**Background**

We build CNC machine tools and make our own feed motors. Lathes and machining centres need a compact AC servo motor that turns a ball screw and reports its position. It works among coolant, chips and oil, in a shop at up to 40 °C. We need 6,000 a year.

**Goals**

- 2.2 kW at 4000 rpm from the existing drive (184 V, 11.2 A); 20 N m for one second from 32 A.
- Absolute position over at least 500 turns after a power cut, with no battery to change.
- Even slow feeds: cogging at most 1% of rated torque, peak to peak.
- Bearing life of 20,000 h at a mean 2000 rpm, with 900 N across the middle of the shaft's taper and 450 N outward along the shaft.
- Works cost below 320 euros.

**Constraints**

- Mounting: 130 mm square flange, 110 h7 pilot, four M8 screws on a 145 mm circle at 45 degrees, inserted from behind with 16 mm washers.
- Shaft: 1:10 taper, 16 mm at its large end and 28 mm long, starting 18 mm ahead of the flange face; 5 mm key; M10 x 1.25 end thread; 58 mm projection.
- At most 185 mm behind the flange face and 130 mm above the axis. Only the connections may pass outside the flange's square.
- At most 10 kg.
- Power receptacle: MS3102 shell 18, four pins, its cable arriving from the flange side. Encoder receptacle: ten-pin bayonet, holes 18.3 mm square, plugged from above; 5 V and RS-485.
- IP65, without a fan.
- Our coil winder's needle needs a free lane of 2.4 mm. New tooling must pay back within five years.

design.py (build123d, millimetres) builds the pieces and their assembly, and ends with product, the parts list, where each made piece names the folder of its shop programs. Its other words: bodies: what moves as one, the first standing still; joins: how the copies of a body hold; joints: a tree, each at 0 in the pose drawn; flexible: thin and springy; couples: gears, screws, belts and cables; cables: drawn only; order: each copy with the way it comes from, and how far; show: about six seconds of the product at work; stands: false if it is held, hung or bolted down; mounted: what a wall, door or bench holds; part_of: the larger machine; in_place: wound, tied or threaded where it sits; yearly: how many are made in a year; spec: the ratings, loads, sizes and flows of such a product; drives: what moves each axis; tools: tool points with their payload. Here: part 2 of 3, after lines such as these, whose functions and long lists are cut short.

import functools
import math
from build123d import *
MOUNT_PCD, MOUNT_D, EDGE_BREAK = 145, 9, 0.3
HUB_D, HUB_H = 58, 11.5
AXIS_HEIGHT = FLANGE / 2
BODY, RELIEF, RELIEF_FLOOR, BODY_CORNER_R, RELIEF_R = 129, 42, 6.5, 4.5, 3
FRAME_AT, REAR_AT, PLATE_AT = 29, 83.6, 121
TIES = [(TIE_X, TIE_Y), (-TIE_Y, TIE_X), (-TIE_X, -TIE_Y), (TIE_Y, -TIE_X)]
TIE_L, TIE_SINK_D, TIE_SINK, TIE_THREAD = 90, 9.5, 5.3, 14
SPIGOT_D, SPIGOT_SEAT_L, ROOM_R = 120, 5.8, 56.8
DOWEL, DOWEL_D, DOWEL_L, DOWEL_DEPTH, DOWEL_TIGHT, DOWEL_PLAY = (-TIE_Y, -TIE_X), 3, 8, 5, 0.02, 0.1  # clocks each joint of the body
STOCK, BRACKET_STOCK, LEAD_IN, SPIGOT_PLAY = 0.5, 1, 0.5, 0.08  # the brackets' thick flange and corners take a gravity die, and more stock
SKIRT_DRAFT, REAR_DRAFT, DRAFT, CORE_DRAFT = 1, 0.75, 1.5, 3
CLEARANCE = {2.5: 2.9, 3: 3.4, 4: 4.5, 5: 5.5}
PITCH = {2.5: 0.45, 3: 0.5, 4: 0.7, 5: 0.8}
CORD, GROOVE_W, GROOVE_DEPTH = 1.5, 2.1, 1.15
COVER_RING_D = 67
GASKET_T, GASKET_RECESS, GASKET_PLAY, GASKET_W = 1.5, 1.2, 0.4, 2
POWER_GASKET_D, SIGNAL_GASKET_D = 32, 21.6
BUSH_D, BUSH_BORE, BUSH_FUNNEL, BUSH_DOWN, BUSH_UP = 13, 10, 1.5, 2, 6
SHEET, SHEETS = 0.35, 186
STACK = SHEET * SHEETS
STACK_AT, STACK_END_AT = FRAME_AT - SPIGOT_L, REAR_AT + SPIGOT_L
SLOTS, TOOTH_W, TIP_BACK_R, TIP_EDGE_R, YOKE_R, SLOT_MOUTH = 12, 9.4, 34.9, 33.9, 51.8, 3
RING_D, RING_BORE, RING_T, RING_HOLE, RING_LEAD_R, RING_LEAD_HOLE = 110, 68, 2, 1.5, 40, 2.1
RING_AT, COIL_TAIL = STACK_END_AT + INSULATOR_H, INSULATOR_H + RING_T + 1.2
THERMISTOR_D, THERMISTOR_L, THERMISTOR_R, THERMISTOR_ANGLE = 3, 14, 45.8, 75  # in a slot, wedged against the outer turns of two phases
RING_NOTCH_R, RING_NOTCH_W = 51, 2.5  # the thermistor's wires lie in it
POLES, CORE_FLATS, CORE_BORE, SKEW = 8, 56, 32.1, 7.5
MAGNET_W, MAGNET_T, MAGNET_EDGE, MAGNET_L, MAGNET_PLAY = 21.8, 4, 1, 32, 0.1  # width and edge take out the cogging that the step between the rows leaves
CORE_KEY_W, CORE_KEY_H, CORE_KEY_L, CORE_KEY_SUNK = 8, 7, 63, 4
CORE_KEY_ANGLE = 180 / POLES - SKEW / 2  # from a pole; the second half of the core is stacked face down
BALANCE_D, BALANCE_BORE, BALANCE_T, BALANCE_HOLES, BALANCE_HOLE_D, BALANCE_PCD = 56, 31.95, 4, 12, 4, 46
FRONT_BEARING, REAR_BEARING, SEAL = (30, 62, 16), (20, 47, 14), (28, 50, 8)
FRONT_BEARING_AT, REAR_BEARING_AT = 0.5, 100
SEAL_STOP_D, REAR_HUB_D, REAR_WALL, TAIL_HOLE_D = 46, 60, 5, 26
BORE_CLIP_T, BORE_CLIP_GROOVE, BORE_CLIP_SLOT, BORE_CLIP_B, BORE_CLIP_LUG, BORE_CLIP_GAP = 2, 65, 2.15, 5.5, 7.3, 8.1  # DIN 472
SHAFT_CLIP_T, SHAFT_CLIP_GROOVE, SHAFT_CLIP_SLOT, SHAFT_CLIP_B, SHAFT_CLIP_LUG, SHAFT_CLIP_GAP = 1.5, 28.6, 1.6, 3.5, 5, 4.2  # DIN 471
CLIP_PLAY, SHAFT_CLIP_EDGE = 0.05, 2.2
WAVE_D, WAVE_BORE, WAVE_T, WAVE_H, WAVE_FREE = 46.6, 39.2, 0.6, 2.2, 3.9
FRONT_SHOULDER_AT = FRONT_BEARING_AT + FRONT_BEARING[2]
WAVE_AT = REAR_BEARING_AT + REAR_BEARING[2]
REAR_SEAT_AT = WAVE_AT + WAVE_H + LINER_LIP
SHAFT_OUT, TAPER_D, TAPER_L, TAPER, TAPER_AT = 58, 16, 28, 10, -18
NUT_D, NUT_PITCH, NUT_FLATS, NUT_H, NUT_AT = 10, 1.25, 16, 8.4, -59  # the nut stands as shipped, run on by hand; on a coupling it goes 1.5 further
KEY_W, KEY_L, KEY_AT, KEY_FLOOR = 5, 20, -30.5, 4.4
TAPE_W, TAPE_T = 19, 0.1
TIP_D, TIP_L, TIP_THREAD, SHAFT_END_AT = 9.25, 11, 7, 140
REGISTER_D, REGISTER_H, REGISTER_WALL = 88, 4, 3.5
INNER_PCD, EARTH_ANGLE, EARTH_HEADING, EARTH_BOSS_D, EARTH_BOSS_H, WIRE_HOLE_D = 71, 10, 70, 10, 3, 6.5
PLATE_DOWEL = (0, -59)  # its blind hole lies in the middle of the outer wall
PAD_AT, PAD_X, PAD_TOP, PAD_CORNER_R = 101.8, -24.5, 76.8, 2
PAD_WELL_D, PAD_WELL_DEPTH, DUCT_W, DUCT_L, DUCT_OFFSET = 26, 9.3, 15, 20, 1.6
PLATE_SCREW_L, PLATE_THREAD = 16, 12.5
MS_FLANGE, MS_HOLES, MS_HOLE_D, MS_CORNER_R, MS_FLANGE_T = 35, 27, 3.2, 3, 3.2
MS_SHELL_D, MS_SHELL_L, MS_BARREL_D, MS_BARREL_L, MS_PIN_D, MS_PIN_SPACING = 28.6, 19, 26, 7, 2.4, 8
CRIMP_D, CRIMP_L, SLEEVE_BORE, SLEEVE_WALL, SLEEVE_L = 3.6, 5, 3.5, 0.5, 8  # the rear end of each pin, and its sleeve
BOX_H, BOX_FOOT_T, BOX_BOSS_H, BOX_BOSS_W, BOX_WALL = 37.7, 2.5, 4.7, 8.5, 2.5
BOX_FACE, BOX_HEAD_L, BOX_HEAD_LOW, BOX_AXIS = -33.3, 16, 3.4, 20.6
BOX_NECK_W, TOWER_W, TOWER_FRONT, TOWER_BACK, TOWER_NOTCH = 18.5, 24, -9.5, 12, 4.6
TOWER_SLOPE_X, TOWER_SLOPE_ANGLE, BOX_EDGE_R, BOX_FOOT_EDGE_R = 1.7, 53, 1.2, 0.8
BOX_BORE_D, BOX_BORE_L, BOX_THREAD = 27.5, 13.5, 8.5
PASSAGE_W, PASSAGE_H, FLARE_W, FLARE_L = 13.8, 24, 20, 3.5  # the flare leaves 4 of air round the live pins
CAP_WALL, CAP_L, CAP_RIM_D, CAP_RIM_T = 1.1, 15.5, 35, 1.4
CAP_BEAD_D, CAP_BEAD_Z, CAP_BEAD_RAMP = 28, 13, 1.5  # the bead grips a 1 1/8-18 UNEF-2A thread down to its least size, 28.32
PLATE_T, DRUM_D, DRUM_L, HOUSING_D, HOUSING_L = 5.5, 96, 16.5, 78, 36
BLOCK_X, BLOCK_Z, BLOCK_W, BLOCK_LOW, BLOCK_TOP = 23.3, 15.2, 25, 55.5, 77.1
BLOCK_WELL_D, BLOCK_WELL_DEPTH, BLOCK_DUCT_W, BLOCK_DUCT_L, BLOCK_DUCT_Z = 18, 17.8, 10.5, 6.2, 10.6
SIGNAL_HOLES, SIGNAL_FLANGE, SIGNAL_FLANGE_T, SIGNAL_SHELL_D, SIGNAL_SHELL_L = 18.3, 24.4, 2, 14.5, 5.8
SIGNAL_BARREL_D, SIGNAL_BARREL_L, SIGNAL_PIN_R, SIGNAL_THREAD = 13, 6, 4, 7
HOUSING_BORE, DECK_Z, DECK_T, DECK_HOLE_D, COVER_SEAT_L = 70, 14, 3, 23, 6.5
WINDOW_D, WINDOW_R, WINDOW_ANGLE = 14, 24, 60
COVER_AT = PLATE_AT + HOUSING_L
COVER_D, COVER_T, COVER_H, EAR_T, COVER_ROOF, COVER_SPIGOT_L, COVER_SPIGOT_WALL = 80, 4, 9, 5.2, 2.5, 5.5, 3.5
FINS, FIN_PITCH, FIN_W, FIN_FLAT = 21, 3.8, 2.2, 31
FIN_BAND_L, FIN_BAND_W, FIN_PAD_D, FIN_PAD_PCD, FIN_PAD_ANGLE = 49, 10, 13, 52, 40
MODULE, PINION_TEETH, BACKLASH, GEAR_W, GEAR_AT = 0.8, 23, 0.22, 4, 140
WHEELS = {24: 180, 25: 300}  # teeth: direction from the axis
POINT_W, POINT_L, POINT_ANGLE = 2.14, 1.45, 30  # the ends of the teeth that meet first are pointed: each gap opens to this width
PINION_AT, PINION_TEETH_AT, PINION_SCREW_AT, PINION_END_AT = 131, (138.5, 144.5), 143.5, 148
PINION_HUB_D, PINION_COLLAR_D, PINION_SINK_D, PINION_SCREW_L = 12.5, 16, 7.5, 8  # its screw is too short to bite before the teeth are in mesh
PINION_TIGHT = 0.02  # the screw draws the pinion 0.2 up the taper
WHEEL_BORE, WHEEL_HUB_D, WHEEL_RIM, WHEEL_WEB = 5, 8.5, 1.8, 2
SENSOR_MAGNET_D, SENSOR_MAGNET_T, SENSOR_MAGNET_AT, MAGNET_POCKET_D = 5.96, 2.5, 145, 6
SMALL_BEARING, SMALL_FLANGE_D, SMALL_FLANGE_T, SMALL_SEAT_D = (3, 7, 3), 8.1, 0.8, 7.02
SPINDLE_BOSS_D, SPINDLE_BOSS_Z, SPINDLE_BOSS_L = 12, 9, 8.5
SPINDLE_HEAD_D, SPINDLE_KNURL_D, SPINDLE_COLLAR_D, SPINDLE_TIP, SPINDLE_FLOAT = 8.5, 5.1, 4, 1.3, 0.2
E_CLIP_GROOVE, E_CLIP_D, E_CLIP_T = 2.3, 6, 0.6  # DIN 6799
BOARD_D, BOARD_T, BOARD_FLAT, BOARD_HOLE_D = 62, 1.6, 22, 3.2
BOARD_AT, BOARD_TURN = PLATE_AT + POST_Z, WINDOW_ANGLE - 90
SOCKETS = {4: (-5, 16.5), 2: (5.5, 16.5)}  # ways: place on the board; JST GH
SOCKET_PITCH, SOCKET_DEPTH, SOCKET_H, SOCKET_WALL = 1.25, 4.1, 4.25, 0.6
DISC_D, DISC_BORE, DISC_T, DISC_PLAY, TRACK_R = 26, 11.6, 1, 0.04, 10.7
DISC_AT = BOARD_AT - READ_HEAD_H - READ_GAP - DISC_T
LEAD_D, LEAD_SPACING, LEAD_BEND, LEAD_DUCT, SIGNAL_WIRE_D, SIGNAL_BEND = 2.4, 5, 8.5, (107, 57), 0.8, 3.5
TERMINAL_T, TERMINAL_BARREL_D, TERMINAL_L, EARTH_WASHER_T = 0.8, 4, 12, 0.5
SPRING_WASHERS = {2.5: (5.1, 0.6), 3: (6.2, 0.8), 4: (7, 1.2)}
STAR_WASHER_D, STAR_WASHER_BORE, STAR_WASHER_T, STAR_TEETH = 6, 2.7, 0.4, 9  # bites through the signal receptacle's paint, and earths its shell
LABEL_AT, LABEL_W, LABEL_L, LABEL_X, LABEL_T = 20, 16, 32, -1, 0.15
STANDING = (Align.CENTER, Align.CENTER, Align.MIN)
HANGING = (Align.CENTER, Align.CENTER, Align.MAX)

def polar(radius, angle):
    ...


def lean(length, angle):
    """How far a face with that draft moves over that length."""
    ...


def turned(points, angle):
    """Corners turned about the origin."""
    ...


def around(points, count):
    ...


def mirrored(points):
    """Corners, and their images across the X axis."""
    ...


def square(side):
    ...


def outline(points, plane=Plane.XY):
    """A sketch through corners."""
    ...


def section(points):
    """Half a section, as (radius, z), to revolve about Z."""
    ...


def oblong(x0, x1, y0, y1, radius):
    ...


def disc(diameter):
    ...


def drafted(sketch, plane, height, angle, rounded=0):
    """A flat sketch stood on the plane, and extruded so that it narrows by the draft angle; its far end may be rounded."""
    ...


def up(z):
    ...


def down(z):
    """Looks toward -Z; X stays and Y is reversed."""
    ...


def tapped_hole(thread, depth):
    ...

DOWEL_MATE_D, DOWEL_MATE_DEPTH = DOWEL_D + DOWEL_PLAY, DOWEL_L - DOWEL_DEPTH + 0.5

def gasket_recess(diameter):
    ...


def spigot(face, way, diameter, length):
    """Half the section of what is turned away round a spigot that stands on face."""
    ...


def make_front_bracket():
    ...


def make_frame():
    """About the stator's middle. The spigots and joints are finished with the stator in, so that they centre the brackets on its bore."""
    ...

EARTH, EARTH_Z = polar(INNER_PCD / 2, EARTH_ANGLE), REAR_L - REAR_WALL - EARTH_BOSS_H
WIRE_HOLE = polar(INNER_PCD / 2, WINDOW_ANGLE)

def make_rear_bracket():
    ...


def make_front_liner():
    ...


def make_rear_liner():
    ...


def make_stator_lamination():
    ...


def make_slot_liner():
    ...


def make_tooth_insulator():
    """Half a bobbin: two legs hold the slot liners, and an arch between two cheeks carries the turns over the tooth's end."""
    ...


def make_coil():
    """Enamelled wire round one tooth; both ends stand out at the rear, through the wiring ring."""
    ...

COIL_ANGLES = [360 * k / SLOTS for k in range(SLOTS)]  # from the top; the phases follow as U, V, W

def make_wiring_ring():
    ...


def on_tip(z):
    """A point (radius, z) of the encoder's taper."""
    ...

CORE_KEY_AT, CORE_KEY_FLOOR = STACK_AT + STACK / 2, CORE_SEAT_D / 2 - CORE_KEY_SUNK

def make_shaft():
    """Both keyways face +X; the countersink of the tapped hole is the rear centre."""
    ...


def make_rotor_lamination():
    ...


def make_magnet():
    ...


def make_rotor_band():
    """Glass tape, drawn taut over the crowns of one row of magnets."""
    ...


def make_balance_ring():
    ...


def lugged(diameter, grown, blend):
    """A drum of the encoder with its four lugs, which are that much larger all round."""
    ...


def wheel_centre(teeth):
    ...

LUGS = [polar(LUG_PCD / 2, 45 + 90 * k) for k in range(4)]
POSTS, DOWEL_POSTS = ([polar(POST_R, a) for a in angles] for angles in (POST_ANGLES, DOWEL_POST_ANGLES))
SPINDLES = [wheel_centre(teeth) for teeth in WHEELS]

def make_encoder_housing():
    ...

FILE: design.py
@functools.cache
def cast_encoder_cover():
    """As it leaves the die, which parts at the joint."""
    rim, outside, inside, fin_h = COVER_D / 2, HOUSING_BORE / 2 + 0.3, HOUSING_BORE / 2 - COVER_SPIGOT_WALL, COVER_H - COVER_T
    with BuildPart() as casting:
        add(drafted(disc(COVER_D), up(-STOCK), COVER_T + STOCK, DRAFT))
        for x in (FIN_PITCH * (k - FINS // 2) for k in range(FINS)):
            half = math.sqrt((rim - 0.2) ** 2 - (abs(x) + FIN_W / 2) ** 2)
            add(drafted(outline([(x - FIN_W / 2, -half), (x + FIN_W / 2, -half), (x + FIN_W / 2, half), (x - FIN_W / 2, half)]), up(COVER_T), fin_h, CORE_DRAFT))
        extrude(outline([(FIN_FLAT, COVER_H), (rim, COVER_T + 0.5), (rim, COVER_H)], Plane.YZ), amount=rim, both=True, mode=Mode.SUBTRACT)  # the fins slope at the top
        add(drafted(oblong(-FIN_BAND_L / 2, FIN_BAND_L / 2, -FIN_BAND_W / 2, FIN_BAND_W / 2, 1), up(COVER_T), fin_h, CORE_DRAFT))
        with PolarLocations(FIN_PAD_PCD / 2, 4, FIN_PAD_ANGLE):
            add(drafted(disc(FIN_PAD_D), up(COVER_T), fin_h, CORE_DRAFT))
        with BuildPart(mode=Mode.PRIVATE) as ears:
            add(drafted(lugged(COVER_D - 1, 0.1, 3), up(-STOCK), EAR_T + STOCK, CORE_DRAFT))
            add(drafted(disc(COVER_D + 2), down(EAR_T), EAR_T - COVER_T, 30), mode=Mode.SUBTRACT)
        add(ears.part)
        revolve(section([(0, 0), (outside + 0.3, 0), (outside, -COVER_SPIGOT_L), (0, -COVER_SPIGOT_L)]), Axis.Z)
        revolve(section([(0, -COVER_SPIGOT_L), (inside + 0.2, -COVER_SPIGOT_L), (inside - 0.3, COVER_T - COVER_ROOF, 1), (0, COVER_T - COVER_ROOF)]), Axis.Z, mode=Mode.SUBTRACT)
    return casting.part


COVER_SPIGOT_D, COVER_GROOVE_D, COVER_GROOVE_Z = HOUSING_BORE - 0.06, HOUSING_BORE - 2 * GROOVE_DEPTH - 0.1, -1.4


def make_encoder_cover():
    groove = COVER_GROOVE_D / 2
    with BuildPart() as cover:
        add(cast_encoder_cover())
        revolve(section(spigot(0, -1, COVER_SPIGOT_D, COVER_SPIGOT_L)), Axis.Z, mode=Mode.SUBTRACT)
        revolve(section([(groove, COVER_GROOVE_Z), (COVER_D, COVER_GROOVE_Z), (COVER_D, COVER_GROOVE_Z - GROOVE_W), (groove, COVER_GROOVE_Z - GROOVE_W)]), Axis.Z, mode=Mode.SUBTRACT)
        with Locations(*LUGS):
            Hole(CLEARANCE[4] / 2)
    return cover.part


BOX_FRONT = Plane((BOX_FACE, 0, BOX_AXIS), x_dir=(0, 1, 0), z_dir=(1, 0, 0))


def tower_slope(inset):
    """What the sloping back takes off the tower."""
    x = TOWER_SLOPE_X - inset / math.sin(math.radians(TOWER_SLOPE_ANGLE))
    with BuildPart() as wedge:
        extrude(outline([(x - 5, BOX_H + lean(5, TOWER_SLOPE_ANGLE)), (x + 15, BOX_H - lean(15, TOWER_SLOPE_ANGLE)), (x + 15, 2 * BOX_H)], Plane.XZ), amount=MS_FLANGE, both=True)
    return wedge.part


def under_head():
    """The step of the die that forms the head's underside."""
    foot, far = -MS_FLANGE / 2, BOX_FACE - MS_FLANGE
    with BuildPart() as step:
        extrude(outline([(far, -1), (foot + 0.1, -1), (foot - 0.2, BOX_HEAD_LOW), (far, BOX_HEAD_LOW)], Plane.XZ), amount=2 * MS_FLANGE, both=True)
    return step.part


def box_core():
    """The upright room in the tower."""
    half, back = BOX_NECK_W / 2 - 1, TOWER_BACK - BOX_WALL
    with BuildPart() as core:
        add(drafted(outline(mirrored([(TOWER_FRONT + BOX_WALL, half, 4), (back - 6.5, half, 4), (back, half - TOWER_NOTCH, 3)])), up(-STOCK), BOX_H - BOX_WALL + STOCK, DRAFT))
        add(tower_slope(BOX_WALL), mode=Mode.SUBTRACT)
    return core.part


def box_slide():
    """The room behind the receptacle, and the passage through the neck."""
    half, floor, end = PASSAGE_W / 2, BOX_FACE + BOX_BORE_L, BOX_FACE + BOX_BORE_L + FLARE_L
    with BuildPart() as slide:
        add(drafted(disc(BOX_BORE_D), BOX_FRONT.offset(-2), BOX_BORE_L + FLARE_L + 2, CORE_DRAFT))
        extrude(outline(mirrored([(BOX_FACE - 3, BOX_BORE_D), (floor, BOX_BORE_D), (floor, FLARE_W / 2), (end, half - 0.2)])), amount=BOX_H, mode=Mode.INTERSECT)
        add(drafted(oblong(-half, half, -PASSAGE_H / 2, PASSAGE_H / 2, 5), BOX_FRONT.offset(BOX_BORE_L), 17, 2))
    return slide.part


@functools.cache
def cast_power_box():
    """As it leaves the die, which parts under the foot and steps up under the head; a slide forms the bore."""
    half, neck, tower, head_back = MS_FLANGE / 2, BOX_NECK_W / 2, TOWER_W / 2, BOX_FACE + BOX_HEAD_L
    side = [(BOX_FACE - 0.8, half + 0.3, 1.5), (head_back, half + 0.3, 2), (head_back, neck, 3), (TOWER_FRONT - 1.5, neck, 3), (TOWER_FRONT + 0.5, tower, 2),
            (TOWER_BACK - TOWER_NOTCH, tower, 2), (TOWER_BACK - 0.7 * TOWER_NOTCH, tower - 0.7 * TOWER_NOTCH, 3), (TOWER_BACK, tower - TOWER_NOTCH, 2)]
    with BuildPart() as casting:
        add(drafted(outline(mirrored(side)), up(1), BOX_H - 1, 0.8))
        add(tower_slope(0), mode=Mode.SUBTRACT)
        fillet([edge for face in casting.faces() if face.normal_at().Z > 0.5 for edge in face.edges() if edge.center().X > BOX_FACE], BOX_EDGE_R)
        add(drafted(oblong(-half - STOCK, half, -half, half, 2), up(-STOCK), BOX_FOOT_T + STOCK, 2, BOX_FOOT_EDGE_R))
        with PolarLocations(0, 4):
            add(drafted(oblong(half - BOX_BOSS_W, half, half - BOX_BOSS_W, half, 2), up(-STOCK), BOX_BOSS_H + STOCK, 2, BOX_FOOT_EDGE_R))
        add(under_head(), mode=Mode.SUBTRACT)
        add(box_core(), mode=Mode.SUBTRACT)
        add(box_slide(), mode=Mode.SUBTRACT)
    return casting.part


def make_power_box():
    with BuildPart() as box:
        add(cast_power_box())
        split(bisect_by=Plane.XY, keep=Keep.TOP)
        split(bisect_by=BOX_FRONT, keep=Keep.TOP)
        with BuildSketch():
            with Locations(*square(MS_HOLES)):
                Circle(CLEARANCE[3] / 2)
        extrude(amount=BOX_BOSS_H, mode=Mode.SUBTRACT)
        with Locations(BOX_FRONT):
            add(gasket_recess(POWER_GASKET_D), mode=Mode.SUBTRACT)
            with Locations(*square(MS_HOLES)):
                add(tapped_hole(3, BOX_THREAD), mode=Mode.SUBTRACT)
    return box.part


def make_gasket(diameter):
    with BuildPart() as gasket:
        with BuildSketch():
            Circle(diameter / 2)
            Circle(diameter / 2 - GASKET_W, mode=Mode.SUBTRACT)
        extrude(amount=GASKET_T)
    return gasket.part


def make_power_gasket():
    return make_gasket(POWER_GASKET_D)


def make_signal_gasket():
    return make_gasket(SIGNAL_GASKET_D)


def make_lead_bush():
    """Its flange seals the foot of the power box, and its boss keeps the four leads off the castings; their pins find the way up through its funnel."""
    boss, bore, rim, end = BUSH_D / 2, BUSH_BORE / 2, POWER_GASKET_D / 2, GASKET_T + BUSH_UP
    with BuildPart() as bush:
        revolve(section([(bore + BUSH_FUNNEL, -BUSH_DOWN), (boss + BUSH_FUNNEL - 0.1, -BUSH_DOWN, 0.5), (boss + BUSH_FUNNEL, 0, 0.5), (rim, 0), (rim, GASKET_T),
                         (boss, GASKET_T, 0.5), (boss - 0.2, end, 0.5), (bore, end), (bore, 0, 2)]), Axis.Z)
    return bush.part


def make_shipping_cap():
    bore, taper = MS_SHELL_D / 2, lean(CAP_L, 0.5)
    wall = lambda z: (bore + lean(z, 1), z)
    bead = [wall(CAP_BEAD_Z - CAP_BEAD_RAMP), (CAP_BEAD_D / 2, CAP_BEAD_Z - 0.3), (CAP_BEAD_D / 2, CAP_BEAD_Z + 0.3), wall(CAP_BEAD_Z + CAP_BEAD_RAMP)]
    with BuildPart() as cap:
        revolve(section([(0, 0), (bore, 0, 0.3), *bead, wall(CAP_L), (bore + taper + CAP_WALL, CAP_L), (bore + 2 * taper + CAP_WALL + 0.1, 0, 0.5),
                         (CAP_RIM_D / 2, 0), (CAP_RIM_D / 2 - 0.1, -CAP_RIM_T, 0.5), (0, -CAP_RIM_T)]), Axis.Z)
    return cap.part


def gear_sketch(teeth):
    """Involute teeth of 20 degrees, one of them on +X."""
    pitch = MODULE * teeth / 2
    base, tip, root = pitch * math.cos(math.radians(20)), pitch + MODULE, pitch - 1.25 * MODULE
    involute = lambda r: math.tan(a := math.acos(min(base / r, 1))) - a
    half = lambda r: math.degrees((math.pi * MODULE - BACKLASH) / 4 / pitch + involute(pitch) - involute(r))
    radii = [base + (tip - base) * (k / 4) ** 1.5 for k in range(5)]
    with BuildSketch() as sketch:
        with BuildLine():
            for k in range(teeth):
                mid, step = 360 * k / teeth, 360 / teeth
                for way in (-1, 1):
                    Line(polar(root, mid + way * half(root)), polar(base, mid + way * half(base)))
                    Spline(*[polar(r, mid + way * half(r)) for r in radii])
                ThreePointArc(polar(tip, mid - half(tip)), polar(tip, mid), polar(tip, mid + half(tip)))
                ThreePointArc(polar(root, mid + half(root)), polar(root, mid + step / 2), polar(root, mid + step - half(root)))
        make_face()
    return sketch.sketch


def point_radius(teeth):
    """Where the flare of each gap begins, just outside the root."""
    return MODULE * (teeth / 2 - 1.25) + 0.3


def tooth_points(teeth, face):
    """What comes off the ends of the teeth on that face, to point them."""
    with BuildSketch() as gap:
        with Locations((point_radius(teeth) + 2 * MODULE, 0)):
            SlotCenterToCenter(4 * MODULE, POINT_W)
    flare = drafted(gap.sketch, face, POINT_L, POINT_ANGLE)
    return [flare.rotate(Axis.Z, 360 * (k + 0.5) / teeth) for k in range(teeth)]


PINION_L, PINION_SCREW_Z, DISC_Z = PINION_END_AT - PINION_AT, PINION_SCREW_AT - PINION_AT, DISC_AT - PINION_AT
PINION_TEETH_Z = tuple(z - PINION_AT for z in PINION_TEETH_AT)


def pinion_bore():
    """The taper as (radius, z), from its lead-in to its floor, which stays clear of the shaft's end."""
    mouth, *taper = [(r - PINION_TIGHT / 2, z - PINION_AT) for r, z in map(on_tip, (PINION_AT, PINION_AT + LEAD_IN, SHAFT_END_AT + 0.5))]
    return [(mouth[0] + LEAD_IN, 0), *taper]


def make_pinion():
    """Drawn onto the shaft's taper by an M4 screw."""
    (low, high), hub, collar, nose = PINION_TEETH_Z, PINION_HUB_D / 2, PINION_COLLAR_D / 2, (DISC_BORE - DISC_PLAY) / 2
    with BuildPart() as pinion:
        extrude(up(low) * gear_sketch(PINION_TEETH), amount=high - low)
        add(tooth_points(PINION_TEETH, up(low)), mode=Mode.SUBTRACT)
        revolve(section([(0, 0), (hub - EDGE_BREAK, 0), (hub, EDGE_BREAK), (hub, high), (collar, high), (collar, DISC_Z), (nose, DISC_Z),
                         (nose, PINION_L - EDGE_BREAK), (nose - EDGE_BREAK, PINION_L), (0, PINION_L)]), Axis.Z)
        revolve(section([(0, 0), *pinion_bore(), (0, pinion_bore()[-1][1])]), Axis.Z, mode=Mode.SUBTRACT)
        with Locations((0, 0, PINION_L)):
            CounterBoreHole(CLEARANCE[4] / 2, PINION_SINK_D / 2, PINION_L - PINION_SCREW_Z)
    return pinion.part


def make_wheel(teeth):
    hub, rim, recess = WHEEL_HUB_D / 2, MODULE * (teeth / 2 - 1.25) - WHEEL_RIM, (GEAR_W - WHEEL_WEB) / 2
    with BuildPart() as wheel:
        extrude(gear_sketch(teeth), amount=GEAR_W)
        add(tooth_points(teeth, down(GEAR_W)), mode=Mode.SUBTRACT)
        for face, floor in ((0, recess), (GEAR_W, GEAR_W - recess)):
            revolve(section([(hub, face), (rim, face), (rim - 0.2, floor, 0.4), (hub + 0.2, floor, 0.4)]), Axis.Z, mode=Mode.SUBTRACT)
        Hole(WHEEL_BORE / 2)
    return wheel.part


def make_wheel_24():
    return make_wheel(24)


def make_wheel_25():
    return make_wheel(25)


SMALL_BEARINGS_AT = (PLATE_AT + SPINDLE_BOSS_Z - SMALL_FLANGE_T, PLATE_AT + SPINDLE_BOSS_Z + SPINDLE_BOSS_L + SMALL_FLANGE_T)  # their outer faces
SPINDLE_TOP, E_CLIP_AT = SENSOR_MAGNET_AT + SENSOR_MAGNET_T - GEAR_AT, SMALL_BEARINGS_AT[0] - SPINDLE_FLOAT - E_CLIP_T


def spindle_profile():
    """The outside as (radius, z), from the clip's end to the head; z = 0 is the wheel's front face."""
    journal, clip, collar = SMALL_BEARING[0] / 2 - 0.005, E_CLIP_AT + E_CLIP_T - GEAR_AT, SMALL_BEARINGS_AT[1] - GEAR_AT
    groove, knurl = clip - E_CLIP_T - CLIP_PLAY, SPINDLE_KNURL_D / 2
    return [(journal - 0.3, groove - SPINDLE_TIP), (journal, groove - SPINDLE_TIP + 0.3), (journal, groove), (E_CLIP_GROOVE / 2, groove), (E_CLIP_GROOVE / 2, clip), (journal, clip),
            (journal, collar), (SPINDLE_COLLAR_D / 2, collar), (SPINDLE_COLLAR_D / 2, 0), (knurl - 0.3, 0), (knurl, 0.3), (knurl, GEAR_W), (SPINDLE_HEAD_D / 2, GEAR_W), (SPINDLE_HEAD_D / 2, SPINDLE_TOP)]


def make_wheel_spindle():
    profile, floor = spindle_profile(), SPINDLE_TOP - SENSOR_MAGNET_T
    with BuildPart() as spindle:
        revolve(section([(0, profile[0][1]), *profile, (MAGNET_POCKET_D / 2, SPINDLE_TOP), (MAGNET_POCKET_D / 2, floor), (0, floor)]), Axis.Z)
    return spindle.part


def make_encoder_board():
    with BuildPart() as board:
        with BuildSketch():
            Circle(BOARD_D / 2)
            with Locations((0, BOARD_FLAT)):
                Rectangle(BOARD_D, BOARD_D, align=(Align.CENTER, Align.MIN), mode=Mode.SUBTRACT)  # the wires come up past this flat
            with Locations(*turned(POSTS, -BOARD_TURN)):
                Circle(BOARD_HOLE_D / 2, mode=Mode.SUBTRACT)
            with Locations(*turned(DOWEL_POSTS, -BOARD_TURN)):
                Circle(DOWEL_MATE_D / 2, mode=Mode.SUBTRACT)
        extrude(amount=BOARD_T)
    return board.part


# Bought pieces


def make_cap_screw(d, length):
    """ISO 4762."""
    head, key = {3: (5.5, 2.5), 4: (7, 3), 5: (8.5, 4)}[d]
    with BuildPart() as screw:
        revolve(section([(0, -length), (0.38 * d, -length), (d / 2, 0.12 * d - length), (d / 2, 0), (head / 2, 0), (head / 2, 0.9 * d), (head / 2 - 0.08 * d, d), (0, d)]), Axis.Z)
        with BuildSketch(up(d)):
            RegularPolygon(key / 2, 6, major_radius=False)
        extrude(amount=-0.55 * d, mode=Mode.SUBTRACT)
    return screw.part


def make_pan_screw(d, length):
    """ISO 7045."""
    head, high = {2.5: (5, 2.1), 3: (5.6, 2.4), 4: (8, 3.1)}[d]
    with BuildPart() as screw:
        revolve(section([(0, -length), (0.38 * d, -length), (d / 2, 0.12 * d - length), (d / 2, 0), (head / 2, 0), (head / 2, high, 0.55 * high), (0, high)]), Axis.Z)
        with BuildSketch(up(high)):
            Rectangle(d, 0.22 * d)
            Rectangle(0.22 * d, d)
        extrude(amount=-0.55 * high, mode=Mode.SUBTRACT)
    return screw.part


def make_washer_screw(make_screw, d, length):
    """A screw with its captive spring washer, pressed flat; the washer's underside lies on z = 0."""
    outside, thick = SPRING_WASHERS[d]
    with BuildPart() as screw:
        Cylinder(outside / 2, thick, align=STANDING)
        chamfer(screw.edges().sort_by(Axis.Z)[-1], thick / 4)
        with Locations(Location((outside / 2, 0, thick / 2), (30, 0, 0))):
            Box(outside / 2, d / 10, 4 * thick, mode=Mode.SUBTRACT)
        with Locations((0, 0, thick)):
            add(make_screw(d, length))
    return screw.part


def make_star_washer():
    """DIN 6797 A, pressed flat."""
    with BuildPart() as washer:
        with BuildSketch():
            Circle(STAR_WASHER_D / 2)
            Circle(STAR_WASHER_BORE / 2, mode=Mode.SUBTRACT)
            with PolarLocations(STAR_WASHER_D / 2, STAR_TEETH):
                Rectangle(STAR_WASHER_D / 4, STAR_WASHER_D / 8, mode=Mode.SUBTRACT)
        extrude(amount=STAR_WASHER_T)
    return washer.part


def make_shaft_nut():
    """ISO 4032."""
    flat = NUT_FLATS / 2
    with BuildPart() as nut:
        with BuildSketch():
            RegularPolygon(flat, 6, major_radius=False)
        extrude(amount=NUT_H)
        revolve(section([(NUT_D / 2 + 0.4, 0), (flat - 0.3, 0), (flat + 2, 1.4), (flat + 2, NUT_H - 1.4),
                         (flat - 0.3, NUT_H), (NUT_D / 2 + 0.4, NUT_H), (NUT_D / 2, NUT_H - 0.4), (NUT_D / 2, 0.4)]), Axis.Z, mode=Mode.INTERSECT)
    return nut.part


def make_dowel(d, length):
    """ISO 2338."""
    with BuildPart() as dowel:
        Cylinder(d / 2, length, align=STANDING)
        chamfer(dowel.edges().filter_by(GeomType.CIRCLE), d / 10)
    return dowel.part


def make_shaft_key():
    with BuildPart() as key:
        Box(KEY_L, KEY_W, KEY_W, align=STANDING)
        chamfer(key.edges().filter_by(Axis.X), 0.3)
    return key.part


def make_key_tape():
    """Holds the key in its seat until the coupling goes on."""
    def hull(z, grown):
        r, x, y = (TAPER_D + (z - TAPER_AT) / TAPER) / 2 + grown, KEY_FLOOR + KEY_W + grown, KEY_W / 2 + grown - 0.2
        touch = math.degrees(math.atan2(y, x) + math.acos(r / math.hypot(x, y)))
        with BuildSketch(up(z)) as sketch:
            with BuildLine():
                Polyline(polar(r, -touch), (x, -y), (x, y), polar(r, touch))
                ThreePointArc(polar(r, touch), (-r, 0), polar(r, -touch))
            make_face()
        return sketch.sketch

    with BuildPart() as tape:
        for grown, mode in ((TAPE_T, Mode.ADD), (0, Mode.SUBTRACT)):
            loft([hull(KEY_AT + way * TAPE_W / 2, grown) for way in (-1, 1)], mode=mode)
    return tape.part


def make_core_key():
    with BuildPart() as key:
        with BuildSketch():
            SlotOverall(CORE_KEY_L, CORE_KEY_W)
        extrude(amount=CORE_KEY_H)
        chamfer(key.edges().group_by(Axis.Z)[-1], 0.3)
    return key.part


def race(size):
    """A bearing's pitch radius, the radius of its balls, and where its inner ring ends."""
    pitch, ball = (size[0] + size[1]) / 4, min(0.14 * (size[1] - size[0]), 0.28 * size[2])
    return pitch, ball, pitch - 0.65 * ball


def make_inner_ring(size):
    (bore, _, width), (pitch, ball, land) = size, race(size)
    with BuildPart() as ring:
        revolve(section([(bore / 2, 0, bore / 30), (land, 0), (land, width), (bore / 2, width, bore / 30)]), Axis.Z)
        with Locations((0, 0, width / 2)):
            Torus(pitch, ball + 0.02, mode=Mode.SUBTRACT)
    return ring.part


def make_outer_ring(size, flanged=False):
    """With its balls, cage and shields."""
    (bore, outside, width), (pitch, ball, land) = size, race(size)
    inner, shield, sunk, edge = land + 0.1, pitch + 0.9 * ball, min(0.3, width / 20), bore / 30
    flange = [(SMALL_FLANGE_D / 2, 0), (SMALL_FLANGE_D / 2, SMALL_FLANGE_T), (outside / 2, SMALL_FLANGE_T)] if flanged else [(outside / 2, 0, edge)]
    with BuildPart() as ring:
        revolve(section([(inner, sunk), (shield, sunk), (shield, 0), *flange, (outside / 2, width, edge), (shield, width), (shield, width - sunk), (inner, width - sunk)]), Axis.Z)
        with Locations((0, 0, width / 2)):
            Torus(pitch, ball)
    return ring.part


def make_shaft_seal():
    """DIN 3760 AS; the open side with the spring, at +Z, faces the machine's oil."""
    r, h, w = SEAL[0] / 2, (SEAL[1] - SEAL[0]) / 2, SEAL[2]
    case = [(0.93, 0), (1, 0.1), (1, 0.9), (0.93, 1), (0.8, 1), (0.77, 0.95), (0.77, 0.28)]
    lip = [(0.3, 0.28), (0.25, 0.42), (0.3, 0.56), (0.42, 0.62), (0.42, 0.88), (0.35, 0.95), (0.23, 0.95), (0, 0.76), (0, 0.7), (0.2, 0.28), (0, 0.1), (0, 0.04), (0.22, 0)]
    with BuildPart() as seal:
        revolve(section([*[(r + a * h, b * w) for a, b in case], *[(r + a * w, b * w) for a, b in lip]]), Axis.Z)
    return seal.part


def make_bore_circlip():
    outer, hole = BORE_CLIP_GROOVE / 2, 2.5
    across, reach = BORE_CLIP_GAP / 2 + hole, outer - BORE_CLIP_LUG + hole
    with BuildPart() as clip:
        with BuildSketch():
            Circle(outer)
            with Locations((0, -0.2 * BORE_CLIP_B)):
                Circle(outer - 0.8 * BORE_CLIP_B, mode=Mode.SUBTRACT)
            with Locations((0, BORE_CLIP_LUG / 2 + 1 - outer)):
                RectangleRounded(2 * (across + hole), BORE_CLIP_LUG - 1.5, 1)
            Circle(outer, mode=Mode.INTERSECT)
            Rectangle(BORE_CLIP_GAP, outer, align=(Align.CENTER, Align.MAX), mode=Mode.SUBTRACT)
            with Locations((0, -outer)):
                Rectangle(BORE_CLIP_GAP, outer, mode=Mode.SUBTRACT)
            with Locations((-across, -reach), (across, -reach)):
                Circle(hole / 2, mode=Mode.SUBTRACT)
        extrude(amount=BORE_CLIP_T)
    return clip.part


def make_shaft_circlip():
    inner, hole = SHAFT_CLIP_GROOVE / 2, 2
    across = SHAFT_CLIP_GAP / 2 + hole
    with BuildPart() as clip:
        with BuildSketch():
            with Locations((0, 0.2 * SHAFT_CLIP_B)):
                Circle(inner + 0.8 * SHAFT_CLIP_B)
            with Locations((0, -inner)):
                Rectangle(2 * (across + hole), 2 * SHAFT_CLIP_LUG)
            Circle(inner + SHAFT_CLIP_LUG, mode=Mode.INTERSECT)
            Circle(inner, mode=Mode.SUBTRACT)
            Rectangle(SHAFT_CLIP_GAP, 2 * inner, align=(Align.CENTER, Align.MAX), mode=Mode.SUBTRACT)
            with Locations((-across, -inner - SHAFT_CLIP_LUG / 2), (across, -inner - SHAFT_CLIP_LUG / 2)):
                Circle(hole / 2, mode=Mode.SUBTRACT)
        extrude(amount=SHAFT_CLIP_T)
    return clip.part


def make_e_clip():
    with BuildPart() as clip:
        with BuildSketch():
            Circle(E_CLIP_D / 2)
            Circle(E_CLIP_GROOVE / 2, mode=Mode.SUBTRACT)
            Rectangle(0.84 * E_CLIP_GROOVE, E_CLIP_D, align=(Align.CENTER, Align.MAX), mode=Mode.SUBTRACT)
        extrude(amount=E_CLIP_T)
    return clip.part


def make_wave_washer():
    rise = (WAVE_H - WAVE_T) / 2
    edge = lambda d: Edge.make_spline([(*polar(d / 2, a), rise + rise * math.cos(math.radians(3 * a))) for a in range(0, 360, 10)], periodic=True)
    with BuildPart() as washer:
        extrude(Face.make_surface_from_curves(edge(WAVE_BORE), edge(WAVE_D)), amount=WAVE_T, dir=(0, 0, 1))
    return washer.part


def make_o_ring(bore):
    with BuildPart() as ring:
        Torus((bore + CORD) / 2, CORD / 2)
    return ring.part


def make_sensor_magnet():
    with BuildPart() as magnet:
        Cylinder(SENSOR_MAGNET_D / 2, SENSOR_MAGNET_T, align=STANDING)
    return magnet.part


def make_ring(outside, bore, length):
    with BuildPart() as ring:
        Cylinder(outside / 2, length, align=STANDING)
        Hole(bore / 2)
    return ring.part


def make_code_disc():
    return make_ring(DISC_D, DISC_BORE, DISC_T)


def make_pin_sleeve():
    return make_ring(SLEEVE_BORE + 2 * SLEEVE_WALL, SLEEVE_BORE, SLEEVE_L)


def make_thermistor():
    with BuildPart() as probe:
        Cylinder(THERMISTOR_D / 2, THERMISTOR_L, align=HANGING)
        fillet(probe.edges().sort_by(Axis.Z)[0], 1)
    return probe.part


def make_earth_terminal():
    with BuildPart() as terminal:
        with BuildSketch():
            Circle(8.5 / 2)
            Rectangle(TERMINAL_L - 4, 3, align=(Align.MIN, Align.CENTER))
            Circle(4.3 / 2, mode=Mode.SUBTRACT)
        extrude(amount=TERMINAL_T)
        with BuildSketch(Plane.YZ.offset(TERMINAL_L)):
            with Locations((0, TERMINAL_BARREL_D / 2)):
                Circle(TERMINAL_BARREL_D / 2)
                Circle(TERMINAL_BARREL_D / 2 - TERMINAL_T + 0.1, mode=Mode.SUBTRACT)
        extrude(amount=-4.8)
    return terminal.part


def make_earth_washer():
    """DIN 137, pressed flat."""
    with BuildPart() as washer:
        Cylinder(9 / 2, EARTH_WASHER_T, align=STANDING)
        Hole(4.3 / 2)
    return washer.part


def receptacle_flange(side, bore, spacing, hole):
    with BuildSketch() as sketch:
        RectangleRounded(side, side, MS_CORNER_R)
        Circle(bore / 2, mode=Mode.SUBTRACT)
        with Locations(*square(spacing)):
            Circle(hole / 2, mode=Mode.SUBTRACT)
    return sketch.sketch

def make_power_receptacle():
    """MS3102 18-10P, with crimp pins: the flange's back lies on z = 0, and the shell with its 1 1/8-18 UNEF thread points to +Z."""
    shell, end, insert = MS_SHELL_D / 2, MS_FLANGE_T + MS_SHELL_L, MS_FLANGE_T + 3
    with BuildPart() as receptacle:
        extrude(receptacle_flange(MS_FLANGE, MS_BARREL_D - 2, MS_HOLES, MS_HOLE_D), amount=MS_FLANGE_T)
        revolve(section([(0, -MS_BARREL_L), (MS_BARREL_D / 2 - LEAD_IN, -MS_BARREL_L), (MS_BARREL_D / 2, LEAD_IN - MS_BARREL_L), (MS_BARREL_D / 2, MS_FLANGE_T), (shell, MS_FLANGE_T),
                         (shell, end - 0.8), (shell - 0.8, end), (shell - 2.2, end), (shell - 2.2, insert), (0, insert)]), Axis.Z)
        with Locations((0, shell - 2.2, insert)):
            Box(2, 2.4, MS_SHELL_L - 5, align=STANDING)  # the polarising key
        with Locations(*square(MS_PIN_SPACING)):
            with Locations((0, 0, insert)):
                Cylinder(MS_PIN_D / 2, 10, align=STANDING)
            with Locations((0, 0, -MS_BARREL_L)):
                Cylinder(CRIMP_D / 2, CRIMP_L, align=HANGING)
        fillet(receptacle.edges().filter_by(GeomType.CIRCLE).filter_by(lambda e: abs(e.arc_center.Z - insert - 10) < 0.01), 1)
    return receptacle.part


def make_signal_receptacle():
    """Ten-way bayonet socket: the flange's back lies on z = 0."""
    shell, end = SIGNAL_SHELL_D / 2, SIGNAL_FLANGE_T + SIGNAL_SHELL_L
    with BuildPart() as receptacle:
        extrude(receptacle_flange(SIGNAL_FLANGE, SIGNAL_BARREL_D - 2, SIGNAL_HOLES, CLEARANCE[2.5]), amount=SIGNAL_FLANGE_T)
        revolve(section([(0, -SIGNAL_BARREL_L), (SIGNAL_BARREL_D / 2, -SIGNAL_BARREL_L), (SIGNAL_BARREL_D / 2, SIGNAL_FLANGE_T), (shell, SIGNAL_FLANGE_T),
                         (shell, end, 0.4), (shell - 1.2, end), (shell - 1.2, SIGNAL_FLANGE_T), (0, SIGNAL_FLANGE_T)]), Axis.Z)
        for angle in (45, 225):  # the ramps that lead the plug's latch in
            ramp = Plane((*polar(shell - 0.6, angle), 0), x_dir=(*polar(1, angle + 90), 0), z_dir=(*polar(1, angle), 0))
            extrude(outline([(-1, SIGNAL_FLANGE_T + 1), (1, SIGNAL_FLANGE_T + 1), (4, end + 0.1), (-4, end + 0.1)], ramp), amount=1, mode=Mode.SUBTRACT)
        with Locations((0, 0, SIGNAL_FLANGE_T)):
            for radius, pins in ((SIGNAL_PIN_R, 8), (SIGNAL_PIN_R / 3, 2)):
                with PolarLocations(radius, pins):
                    Cylinder(0.4, 5, align=STANDING)
    return receptacle.part


def socket_width(ways):
    return (ways - 1) * SOCKET_PITCH + 4.5


def make_socket(ways):
    """Side entry, with its mouth toward +Y; the rib in its roof keys the plug."""
    with BuildPart() as socket:
        Box(socket_width(ways), SOCKET_DEPTH, SOCKET_H, align=STANDING)
        with Locations((0, SOCKET_WALL, SOCKET_WALL)):
            Box(socket_width(ways) - 2 * SOCKET_WALL, SOCKET_DEPTH, SOCKET_H - 2 * SOCKET_WALL, align=STANDING, mode=Mode.SUBTRACT)
        with Locations((0, 0, SOCKET_H)):
            Box(1, SOCKET_DEPTH, SOCKET_WALL + 0.4, align=HANGING)
    return socket.part


PLUG_L = 5.7


def make_plug(ways):
    with BuildPart() as plug:
        with Locations((0, SOCKET_WALL - SOCKET_DEPTH / 2 + PLUG_L / 2, SOCKET_WALL)):
            Box(socket_width(ways) - 2 * SOCKET_WALL, PLUG_L, SOCKET_H - 2 * SOCKET_WALL, align=STANDING)
        with Locations((0, 0, SOCKET_H)):
            Box(1.1, 2 * PLUG_L, SOCKET_WALL + 0.45, align=HANGING, mode=Mode.SUBTRACT)
    return plug.part


def make_label(length):
    with BuildPart() as label:
        Box(length, LABEL_W, LABEL_T, align=STANDING)
    return label.part


# Places

MOTOR = Plane((0, 0, AXIS_HEIGHT), x_dir=(0, 1, 0), z_dir=(1, 0, 0)).location
FLIP = Rot(180, 0, 0)
KEY_ANGLE = 152  # where the shaft's keys point
ROW_ANGLES = (KEY_ANGLE - CORE_KEY_ANGLE, KEY_ANGLE + CORE_KEY_ANGLE)
BOX = Pos(PAD_AT, PAD_X, AXIS_HEIGHT + PAD_TOP)
POWER_FACE = BOX * BOX_FRONT.location * Rot(0, 180, 0)
SIGNAL_FACE = Pos(PLATE_AT + BLOCK_Z, BLOCK_X, AXIS_HEIGHT + BLOCK_TOP)
IN_RECESS = Pos(0, 0, -(GASKET_RECESS + GASKET_T) / 2)


def at(z, place=(0, 0), angle=0):
    """A place that far behind the flange face, off the axis by place, and turned about the axis' direction."""
    return MOTOR * Pos(*place, z) * Rot(0, 0, angle)


def lengthwise(z, radius, angle=KEY_ANGLE):
    """Lying that far off the axis, with X along it and Z outward."""
    return at(z, angle=angle) * Plane((radius, 0, 0), x_dir=(0, 0, 1), z_dir=(1, 0, 0)).location


def wheel_place(teeth):
    way = WHEELS[teeth]
    return at(GEAR_AT, wheel_centre(teeth), way + 180 + (180 + (way - KEY_ANGLE) * PINION_TEETH) / teeth)


def on_board(ways):
    return at(BOARD_AT + BOARD_T, angle=BOARD_TURN) * Pos(*SOCKETS[ways])


def on_top(x):
    return Pos(LABEL_AT, x, AXIS_HEIGHT + BODY / 2 + lean(FRAME_AT - LABEL_AT, SKIRT_DRAFT)) * Rot(0, SKIRT_DRAFT, 0) * Rot(0, 0, 90)


EARTH_PLACE = at(REAR_AT + EARTH_Z, EARTH, EARTH_HEADING) * FLIP
SMALL_BEARING_PLACES = [place for xy in SPINDLES for place in (at(SMALL_BEARINGS_AT[0], xy), at(SMALL_BEARINGS_AT[1], xy) * FLIP)]

if __name__ == "__main__":
    stator_lamination, rotor_lamination, insulator, coil = make_stator_lamination(), make_rotor_lamination(), make_tooth_insulator(), make_coil()
    magnet, band, balance_ring, spindle, sensor_magnet = make_magnet(), make_rotor_band(), make_balance_ring(), make_wheel_spindle(), make_sensor_magnet()
    small_inner, small_outer, e_clip = make_inner_ring(SMALL_BEARING), make_outer_ring(SMALL_BEARING, flanged=True), make_e_clip()
    body_ring, dowel = make_o_ring(SPIGOT_D), make_dowel(DOWEL_D, DOWEL_L)
    tie_bolt, plate_screw, cover_screw, box_screw = make_cap_screw(5, TIE_L), make_cap_screw(5, PLATE_SCREW_L), make_washer_screw(make_cap_screw, 4, 14), make_cap_screw(3, 12)
    power_screw, signal_screw, board_screw = make_washer_screw(make_pan_screw, 3, 10), make_washer_screw(make_pan_screw, 2.5, 8), make_pan_screw(3, 6)
    slot_liner, pin_sleeve = make_slot_liner(), make_pin_sleeve()
    rows = [(STACK_AT + (STACK / 2 - MAGNET_L) / 2 + k * STACK / 2, angle) for k, angle in enumerate(ROW_ANGLES)]
    assembly = Compound(children=[
        at(0) * make_front_bracket(),  # Front bracket-1
        at(FRONT_BEARING_AT) * make_front_liner(),  # Front liner-1
        at(FRONT_BEARING_AT) * make_outer_ring(FRONT_BEARING),  # Front bearing outer ring-1
        at(FRONT_BEARING_AT) * make_inner_ring(FRONT_BEARING),  # Front bearing inner ring-1
        at(FRONT_SHOULDER_AT) * make_bore_circlip(),  # Bore circlip-1
        at(FRONT_BEARING_AT - SHAFT_CLIP_T) * make_shaft_circlip(),  # Shaft circlip-1
        at(SEAL[2] - HUB_H) * FLIP * make_shaft_seal(),  # Shaft seal-1
        *[at(STACK_AT + k * SHEET) * stator_lamination for k in range(SHEETS)],  # Stator lamination
        at(STACK_AT + STACK / 2) * make_frame(),  # Frame-1
        *[place * dowel for place in (at(FRAME_AT + DOWEL_DEPTH, DOWEL) * FLIP, at(REAR_AT - DOWEL_DEPTH, DOWEL), at(PLATE_AT - DOWEL_DEPTH, PLATE_DOWEL))],  # Dowel
        *[at(BOARD_AT - DOWEL_DEPTH, xy) * dowel for xy in DOWEL_POSTS],  # Dowel
        *[at(STACK_AT, angle=a) * slot_liner for a in COIL_ANGLES],  # Slot liner
        *[at(STACK_AT, angle=a) * Rot(0, 180, 0) * insulator for a in COIL_ANGLES],  # Tooth insulator
        *[at(STACK_END_AT, angle=a) * insulator for a in COIL_ANGLES],  # Tooth insulator
        *[at(STACK_AT, angle=a) * coil for a in COIL_ANGLES],  # Coil
        at(RING_AT) * make_wiring_ring(),  # Wiring ring-1
        at(STACK_END_AT, polar(THERMISTOR_R, THERMISTOR_ANGLE)) * make_thermistor(),  # Thermistor-1
        *[at(z) * body_ring for z in (FRAME_AT - GROOVE_DEPTH / 2, REAR_AT + GROOVE_DEPTH / 2)],  # Body O-ring
        *[at(TIE_SINK, xy) * FLIP * tie_bolt for xy in TIES],  # Tie bolt
        at(0, angle=KEY_ANGLE) * make_shaft(),  # Shaft-1
        lengthwise(KEY_AT, KEY_FLOOR) * make_shaft_key(),  # Shaft key-1
        at(0, angle=KEY_ANGLE) * make_key_tape(),  # Key tape-1
        at(NUT_AT, angle=KEY_ANGLE + 30) * make_shaft_nut(),  # Shaft nut-1
        lengthwise(CORE_KEY_AT, CORE_KEY_FLOOR) * make_core_key(),  # Core key-1
        *[at(z) * balance_ring for z in (STACK_AT - BALANCE_T, STACK_END_AT)],  # Balance ring
        *[at(STACK_AT + k * SHEET, angle=ROW_ANGLES[0]) * rotor_lamination for k in range(SHEETS // 2)],  # Rotor lamination
        *[at(STACK_AT + (k + 1) * SHEET, angle=ROW_ANGLES[1]) * FLIP * rotor_lamination for k in range(SHEETS // 2, SHEETS)],  # Rotor lamination
        *[at(z, angle=a + 360 * k / POLES) * Pos(CORE_FLATS / 2, 0) * magnet for z, a in rows for k in range(POLES)],  # Magnet
        *[at(z, angle=a) * band for z, a in rows],  # Rotor band
        at(REAR_BEARING_AT) * make_inner_ring(REAR_BEARING),  # Rear bearing inner ring-1
        at(REAR_BEARING_AT) * make_outer_ring(REAR_BEARING),  # Rear bearing outer ring-1
        at(WAVE_AT) * make_wave_washer(),  # Wave washer-1
        at(REAR_SEAT_AT) * FLIP * make_rear_liner(),  # Rear liner-1
        at(REAR_AT) * make_rear_bracket(),  # Rear bracket-1
        EARTH_PLACE * make_earth_terminal(),  # Earth terminal-1
        EARTH_PLACE * Pos(0, 0, TERMINAL_T) * make_earth_washer(),  # Earth washer-1
        EARTH_PLACE * Pos(0, 0, TERMINAL_T + EARTH_WASHER_T) * make_pan_screw(4, 8),  # Earth screw-1
        at(PLATE_AT + GROOVE_DEPTH / 2) * make_o_ring(REGISTER_D),  # Housing O-ring-1
        at(PLATE_AT) * make_encoder_housing(),  # Encoder housing-1
        *[at(PLATE_AT + PLATE_T, xy) * plate_screw for xy in TIES],  # Housing screw
        at(PINION_AT, angle=KEY_ANGLE) * make_pinion(),  # Pinion-1
        at(DISC_AT) * make_code_disc(),  # Code disc-1
        at(PINION_SCREW_AT) * make_cap_screw(4, PINION_SCREW_L),  # Pinion screw-1
        wheel_place(24) * make_wheel_24(),  # Wheel 24-1
        wheel_place(25) * make_wheel_25(),  # Wheel 25-1
        *[wheel_place(teeth) * spindle for teeth in WHEELS],  # Wheel spindle
        *[place * small_outer for place in SMALL_BEARING_PLACES],  # Wheel bearing outer ring
        *[place * small_inner for place in SMALL_BEARING_PLACES],  # Wheel bearing inner ring
        *[at(E_CLIP_AT, xy) * e_clip for xy in SPINDLES],  # E-clip
        *[at(SENSOR_MAGNET_AT, xy) * sensor_magnet for xy in SPINDLES],  # Sensor magnet
        at(BOARD_AT, angle=BOARD_TURN) * make_encoder_board(),  # Encoder board-1
        *[at(BOARD_AT + BOARD_T, xy) * board_screw for xy in POSTS],  # Board screw
        on_board(4) * make_socket(4),  # Signal socket-1
        on_board(4) * make_plug(4),  # Signal plug-1
        on_board(2) * make_socket(2),  # Thermistor socket-1
        on_board(2) * make_plug(2),  # Thermistor plug-1
        at(COVER_AT + COVER_GROOVE_Z - GROOVE_W / 2) * make_o_ring(COVER_RING_D),  # Cover O-ring-1
        at(COVER_AT) * make_encoder_cover(),  # Encoder cover-1
        *[at(COVER_AT + EAR_T, xy) * cover_screw for xy in LUGS],  # Cover screw
        SIGNAL_FACE * IN_RECESS * make_signal_gasket(),  # Signal gasket-1
        SIGNAL_FACE * Rot(0, 0, 90) * make_signal_receptacle(),  # Signal receptacle-1
        SIGNAL_FACE * Pos(*square(SIGNAL_HOLES)[0], SIGNAL_FLANGE_T) * make_star_washer(),  # Star washer-1
        *[SIGNAL_FACE * Pos(*xy, SIGNAL_FLANGE_T + STAR_WASHER_T * (k == 0)) * signal_screw for k, xy in enumerate(square(SIGNAL_HOLES))],  # Signal receptacle screw
        BOX * IN_RECESS * make_lead_bush(),  # Lead bush-1
        BOX * make_power_box(),  # Power box-1
        *[BOX * Pos(*xy, BOX_BOSS_H) * box_screw for xy in square(MS_HOLES)],  # Box screw
        POWER_FACE * IN_RECESS * make_power_gasket(),  # Power gasket-1
        POWER_FACE * make_power_receptacle(),  # Power receptacle-1
        *[POWER_FACE * Pos(*xy, -MS_BARREL_L - SLEEVE_L) * pin_sleeve for xy in square(MS_PIN_SPACING)],  # Pin sleeve
        *[POWER_FACE * Pos(*xy, MS_FLANGE_T) * power_screw for xy in square(MS_HOLES)],  # Power receptacle screw
        POWER_FACE * Pos(0, 0, MS_FLANGE_T + MS_SHELL_L) * FLIP * make_shipping_cap(),  # Shipping cap-1
        on_top(LABEL_X) * make_label(LABEL_L),  # Hazard label-1
        on_top(LABEL_X - (LABEL_L + LABEL_W) / 2 - 0.5) * make_label(LABEL_W),  # Handling label-1
    ])


def copies(name, first, last=None):
    """The names of copies 1 to first, or first to last."""
    return [f"{name}-{k}" for k in (range(first, last + 1) if last else range(1, first + 1))]


def spot(z, place):
    """A point that far behind the flange face, off the axis by place."""
    return [z, place[0], AXIS_HEIGHT + place[1]]


def wire(d, finish, *points):
    return {"d": d, "finish": finish, "through": [["stator", *point] for point in points]}


REARWARD, FORWARD, UPWARD, DOWNWARD = [1, 0, 0], [-1, 0, 0], [0, 0, 1], [0, 0, -1]


def outward(angle):
    return [0, *polar(1, angle)]


def to_power_pin(side, level):
    """A lead's way from the duct in the rear bracket, through the bush, up the tower and through the neck, to its crimp pin; the upper ones run behind the lower."""
    x, y, z = PAD_AT + level * LEAD_SPACING / 2, PAD_X + side * LEAD_SPACING / 2, BOX.position.Z + BOX_AXIS + level * MS_PIN_SPACING / 2
    pin = [PAD_AT + BOX_FACE + MS_BARREL_L + CRIMP_L, PAD_X + side * MS_PIN_SPACING / 2, z]
    return [[spot(LEAD_DUCT[0] + 2 * level, (y + DUCT_OFFSET, LEAD_DUCT[1])), UPWARD], [[x, y, BOX.position.Z - GASKET_T - BUSH_DOWN], UPWARD],
            [[x, y, z - LEAD_BEND], UPWARD], [[x - LEAD_BEND, y, z], FORWARD], [pin, FORWARD]]


def phase_lead(finish, pad, heading, side, level):
    ring, (x, y) = RING_AT + RING_T, polar(LEAD_BEND, heading)
    return wire(LEAD_D, finish, [spot(ring, pad), REARWARD], [spot(ring + LEAD_BEND, (pad[0] + x, pad[1] + y)), outward(heading)], *to_power_pin(side, level))


def earth_lead():
    barrel = (EARTH_PLACE * Pos(TERMINAL_L, 0, TERMINAL_BARREL_D / 2)).position
    return wire(LEAD_D, "green rubber", [list(barrel), outward(EARTH_HEADING)], [spot(barrel.X, polar(51.5, 65)), outward(155)], [spot(107, (-8, 48)), outward(185)], *to_power_pin(1, -1))


def to_plug(ways, pin):
    """A wire's way through the deck's window and round the board's flat, into its plug."""
    across, mouth = SOCKETS[ways][0] + (pin - (ways - 1) / 2) * SOCKET_PITCH, SOCKETS[ways][1] - SOCKET_DEPTH / 2 + SOCKET_WALL + PLUG_L
    window, turn, plug = turned([(0.7 * across, WINDOW_R), (across, mouth + SIGNAL_BEND), (across, mouth)], BOARD_TURN)
    z = BOARD_AT + BOARD_T + SOCKET_H / 2
    return [[spot(PLATE_AT + DECK_Z + DECK_T / 2, window), REARWARD], [spot(z - SIGNAL_BEND, turn), REARWARD], [spot(z, plug), outward(WINDOW_ANGLE + 180)]]


def encoder_wire(finish, pin):
    (x, y), (dx, dy) = around([polar(SIGNAL_PIN_R, 45)], 4)[pin], square(1.4)[pin]
    duct = lambda height: [spot(PLATE_AT + BLOCK_DUCT_Z + dx, (BLOCK_X + dy, height)), DOWNWARD]
    return wire(SIGNAL_WIRE_D, finish, [list((SIGNAL_FACE * Pos(x, y, -SIGNAL_BARREL_L)).position), DOWNWARD], duct(BLOCK_TOP - BLOCK_WELL_DEPTH), duct(37),
                [spot(PLATE_AT + BLOCK_DUCT_Z - 1, (16 + dx, 28 + dy)), outward(205)], *to_plug(4, pin))


def thermistor_wire(pin):
    """From the slot, between the end turns, through the ring's notch and the rear bracket's wall."""
    side, (u, v) = pin - 0.5, WIRE_HOLE
    lane = lambda z, radius: [spot(z, turned([(radius, -0.9 * side)], THERMISTOR_ANGLE)[0]), REARWARD]
    hole = lambda z: [spot(z, (u + side * SOCKET_PITCH, v)), REARWARD]
    return wire(SIGNAL_WIRE_D, "white rubber", lane(STACK_END_AT, THERMISTOR_R), lane(RING_AT, RING_NOTCH_R - 0.5), lane(RING_AT + RING_T + 1, RING_NOTCH_R - 0.5),
                [spot(110, (15.5 + side * SOCKET_PITCH, 40 + 0.3 * side)), outward(285)], hole(PLATE_AT - REAR_WALL), hole(PLATE_AT), *to_plug(2, pin))


def put(names, way=None, travel=None):
    return {"put": [names] if isinstance(names, str) else names, **({"from": way, "travel": travel} if way else {})}


def bearing(name, sold_as, inner_grams, outer_grams):
    return {f"{name} {ring} ring": {"bought": sold_as, "material": "bearing steel 100Cr6", "finish": "bright steel", "grams": grams} for ring, grams in (("inner", inner_grams), ("outer", outer_grams))}


def washer_screw(standard, d, length, finish, grams):
    thread = {"male": True, "d": d, "pitch": PITCH[d], "from": [0, 0, 0], "to": [0, 0, SPRING_WASHERS[d][1] - length]}
    return {"bought": f"screw M{d} x {length} with captive spring washer, {standard}", "material": "bolt steel 23MnB4", "finish": finish, "grams": grams, "threads": [thread]}


STATOR_SHEETS, ROTOR_SHEETS = copies("Stator lamination", SHEETS), copies("Rotor lamination", SHEETS)
INSULATORS, COILS, MAGNETS = copies("Tooth insulator", 2 * SLOTS), copies("Coil", SLOTS), copies("Magnet", 2 * POLES)
SLOT_LINERS, SLEEVES = copies("Slot liner", SLOTS), copies("Pin sleeve", 4)
SMALL_OUTER, SMALL_INNER = copies("Wheel bearing outer ring", 4), copies("Wheel bearing inner ring", 4)
BLACK = "#2a2a2c paint"

product = {
    "name": "Brushless AC servo motor, 2.2 kW, 130 mm flange, taper shaft",
    "yearly": 6000,
    "pieces": {
        "Front bracket": {"folder": "front_bracket", "material": "aluminium A356", "finish": BLACK},
        "Frame": {"folder": "frame", "material": "aluminium 6063-T6", "finish": BLACK},
        "Rear bracket": {"folder": "rear_bracket", "material": "aluminium A356", "finish": BLACK},
        "Encoder housing": {"folder": "encoder_housing", "material": "aluminium A380", "finish": BLACK},
        "Encoder cover": {"folder": "encoder_cover", "material": "aluminium A380", "finish": BLACK},
        "Power box": {"folder": "power_box", "material": "aluminium A380", "finish": BLACK},
        "Front liner": {"folder": "front_liner", "material": "steel C45", "finish": "bright steel"},
        "Rear liner": {"folder": "rear_liner", "material": "steel C45", "finish": "bright steel"},
        "Stator lamination": {"folder": "stator_lamination", "material": "electrical steel M270-35A", "finish": "steel"},
        "Slot liner": {"folder": "slot_liner", "material": "PET", "finish": "#efe9d2 plastic", "flexible": True},  # class F aramid and polyester laminate
        "Tooth insulator": {"folder": "tooth_insulator", "material": "PBT-GF30 V0", "finish": "#e6dfc8 plastic"},
        "Coil": {"folder": "coil", "material": "copper", "finish": "copper", "flexible": True},
        "Wiring ring": {"folder": "wiring_ring", "material": "FR4", "finish": "green plastic"},
        "Shaft": {"folder": "shaft", "material": "steel C45", "finish": "bright steel"},
        "Rotor lamination": {"folder": "rotor_lamination", "material": "electrical steel M270-35A", "finish": "steel"},
        "Balance ring": {"folder": "balance_ring", "material": "aluminium 7075-T6", "finish": "aluminium"},
        "Pinion": {"folder": "pinion", "material": "brass C360", "finish": "brass"},
        "Wheel 24": {"folder": "wheel_24", "material": "acetal (POM)", "finish": "white plastic"},
        "Wheel 25": {"folder": "wheel_25", "material": "acetal (POM)", "finish": "white plastic"},
        "Wheel spindle": {"folder": "wheel_spindle", "material": "brass C360", "finish": "brass"},
        "Encoder board": {"folder": "encoder_board", "material": "FR4", "finish": "green plastic"},
        "Lead bush": {"folder": "lead_bush", "material": "rubber NBR", "finish": "black rubber"},
        "Power gasket": {"folder": "power_gasket", "material": "rubber NBR", "finish": "black rubber"},
        "Signal gasket": {"folder": "signal_gasket", "material": "rubber NBR", "finish": "black rubber"},
        "Shipping cap": {"folder": "shipping_cap", "material": "LDPE", "finish": "#d5dae0 plastic", "flexible": True},
        **bearing("Front bearing", "high-capacity ball bearing HR6206ZZ C3, 30 x 62 x 16, C 23.3 kN", 60, 140),
        **bearing("Rear bearing", "BEARING 6204", 30, 76),  # 6204-2Z C3
        **bearing("Wheel bearing", "flanged ball bearing F683ZZ, 3 x 7 x 3", 0.15, 0.4),
        "Bore circlip": {"bought": "bore circlip DIN 472 62 x 2, groove 65 x 2.15", "material": "spring steel", "finish": "blackened spring steel", "grams": 12, "flexible": True},
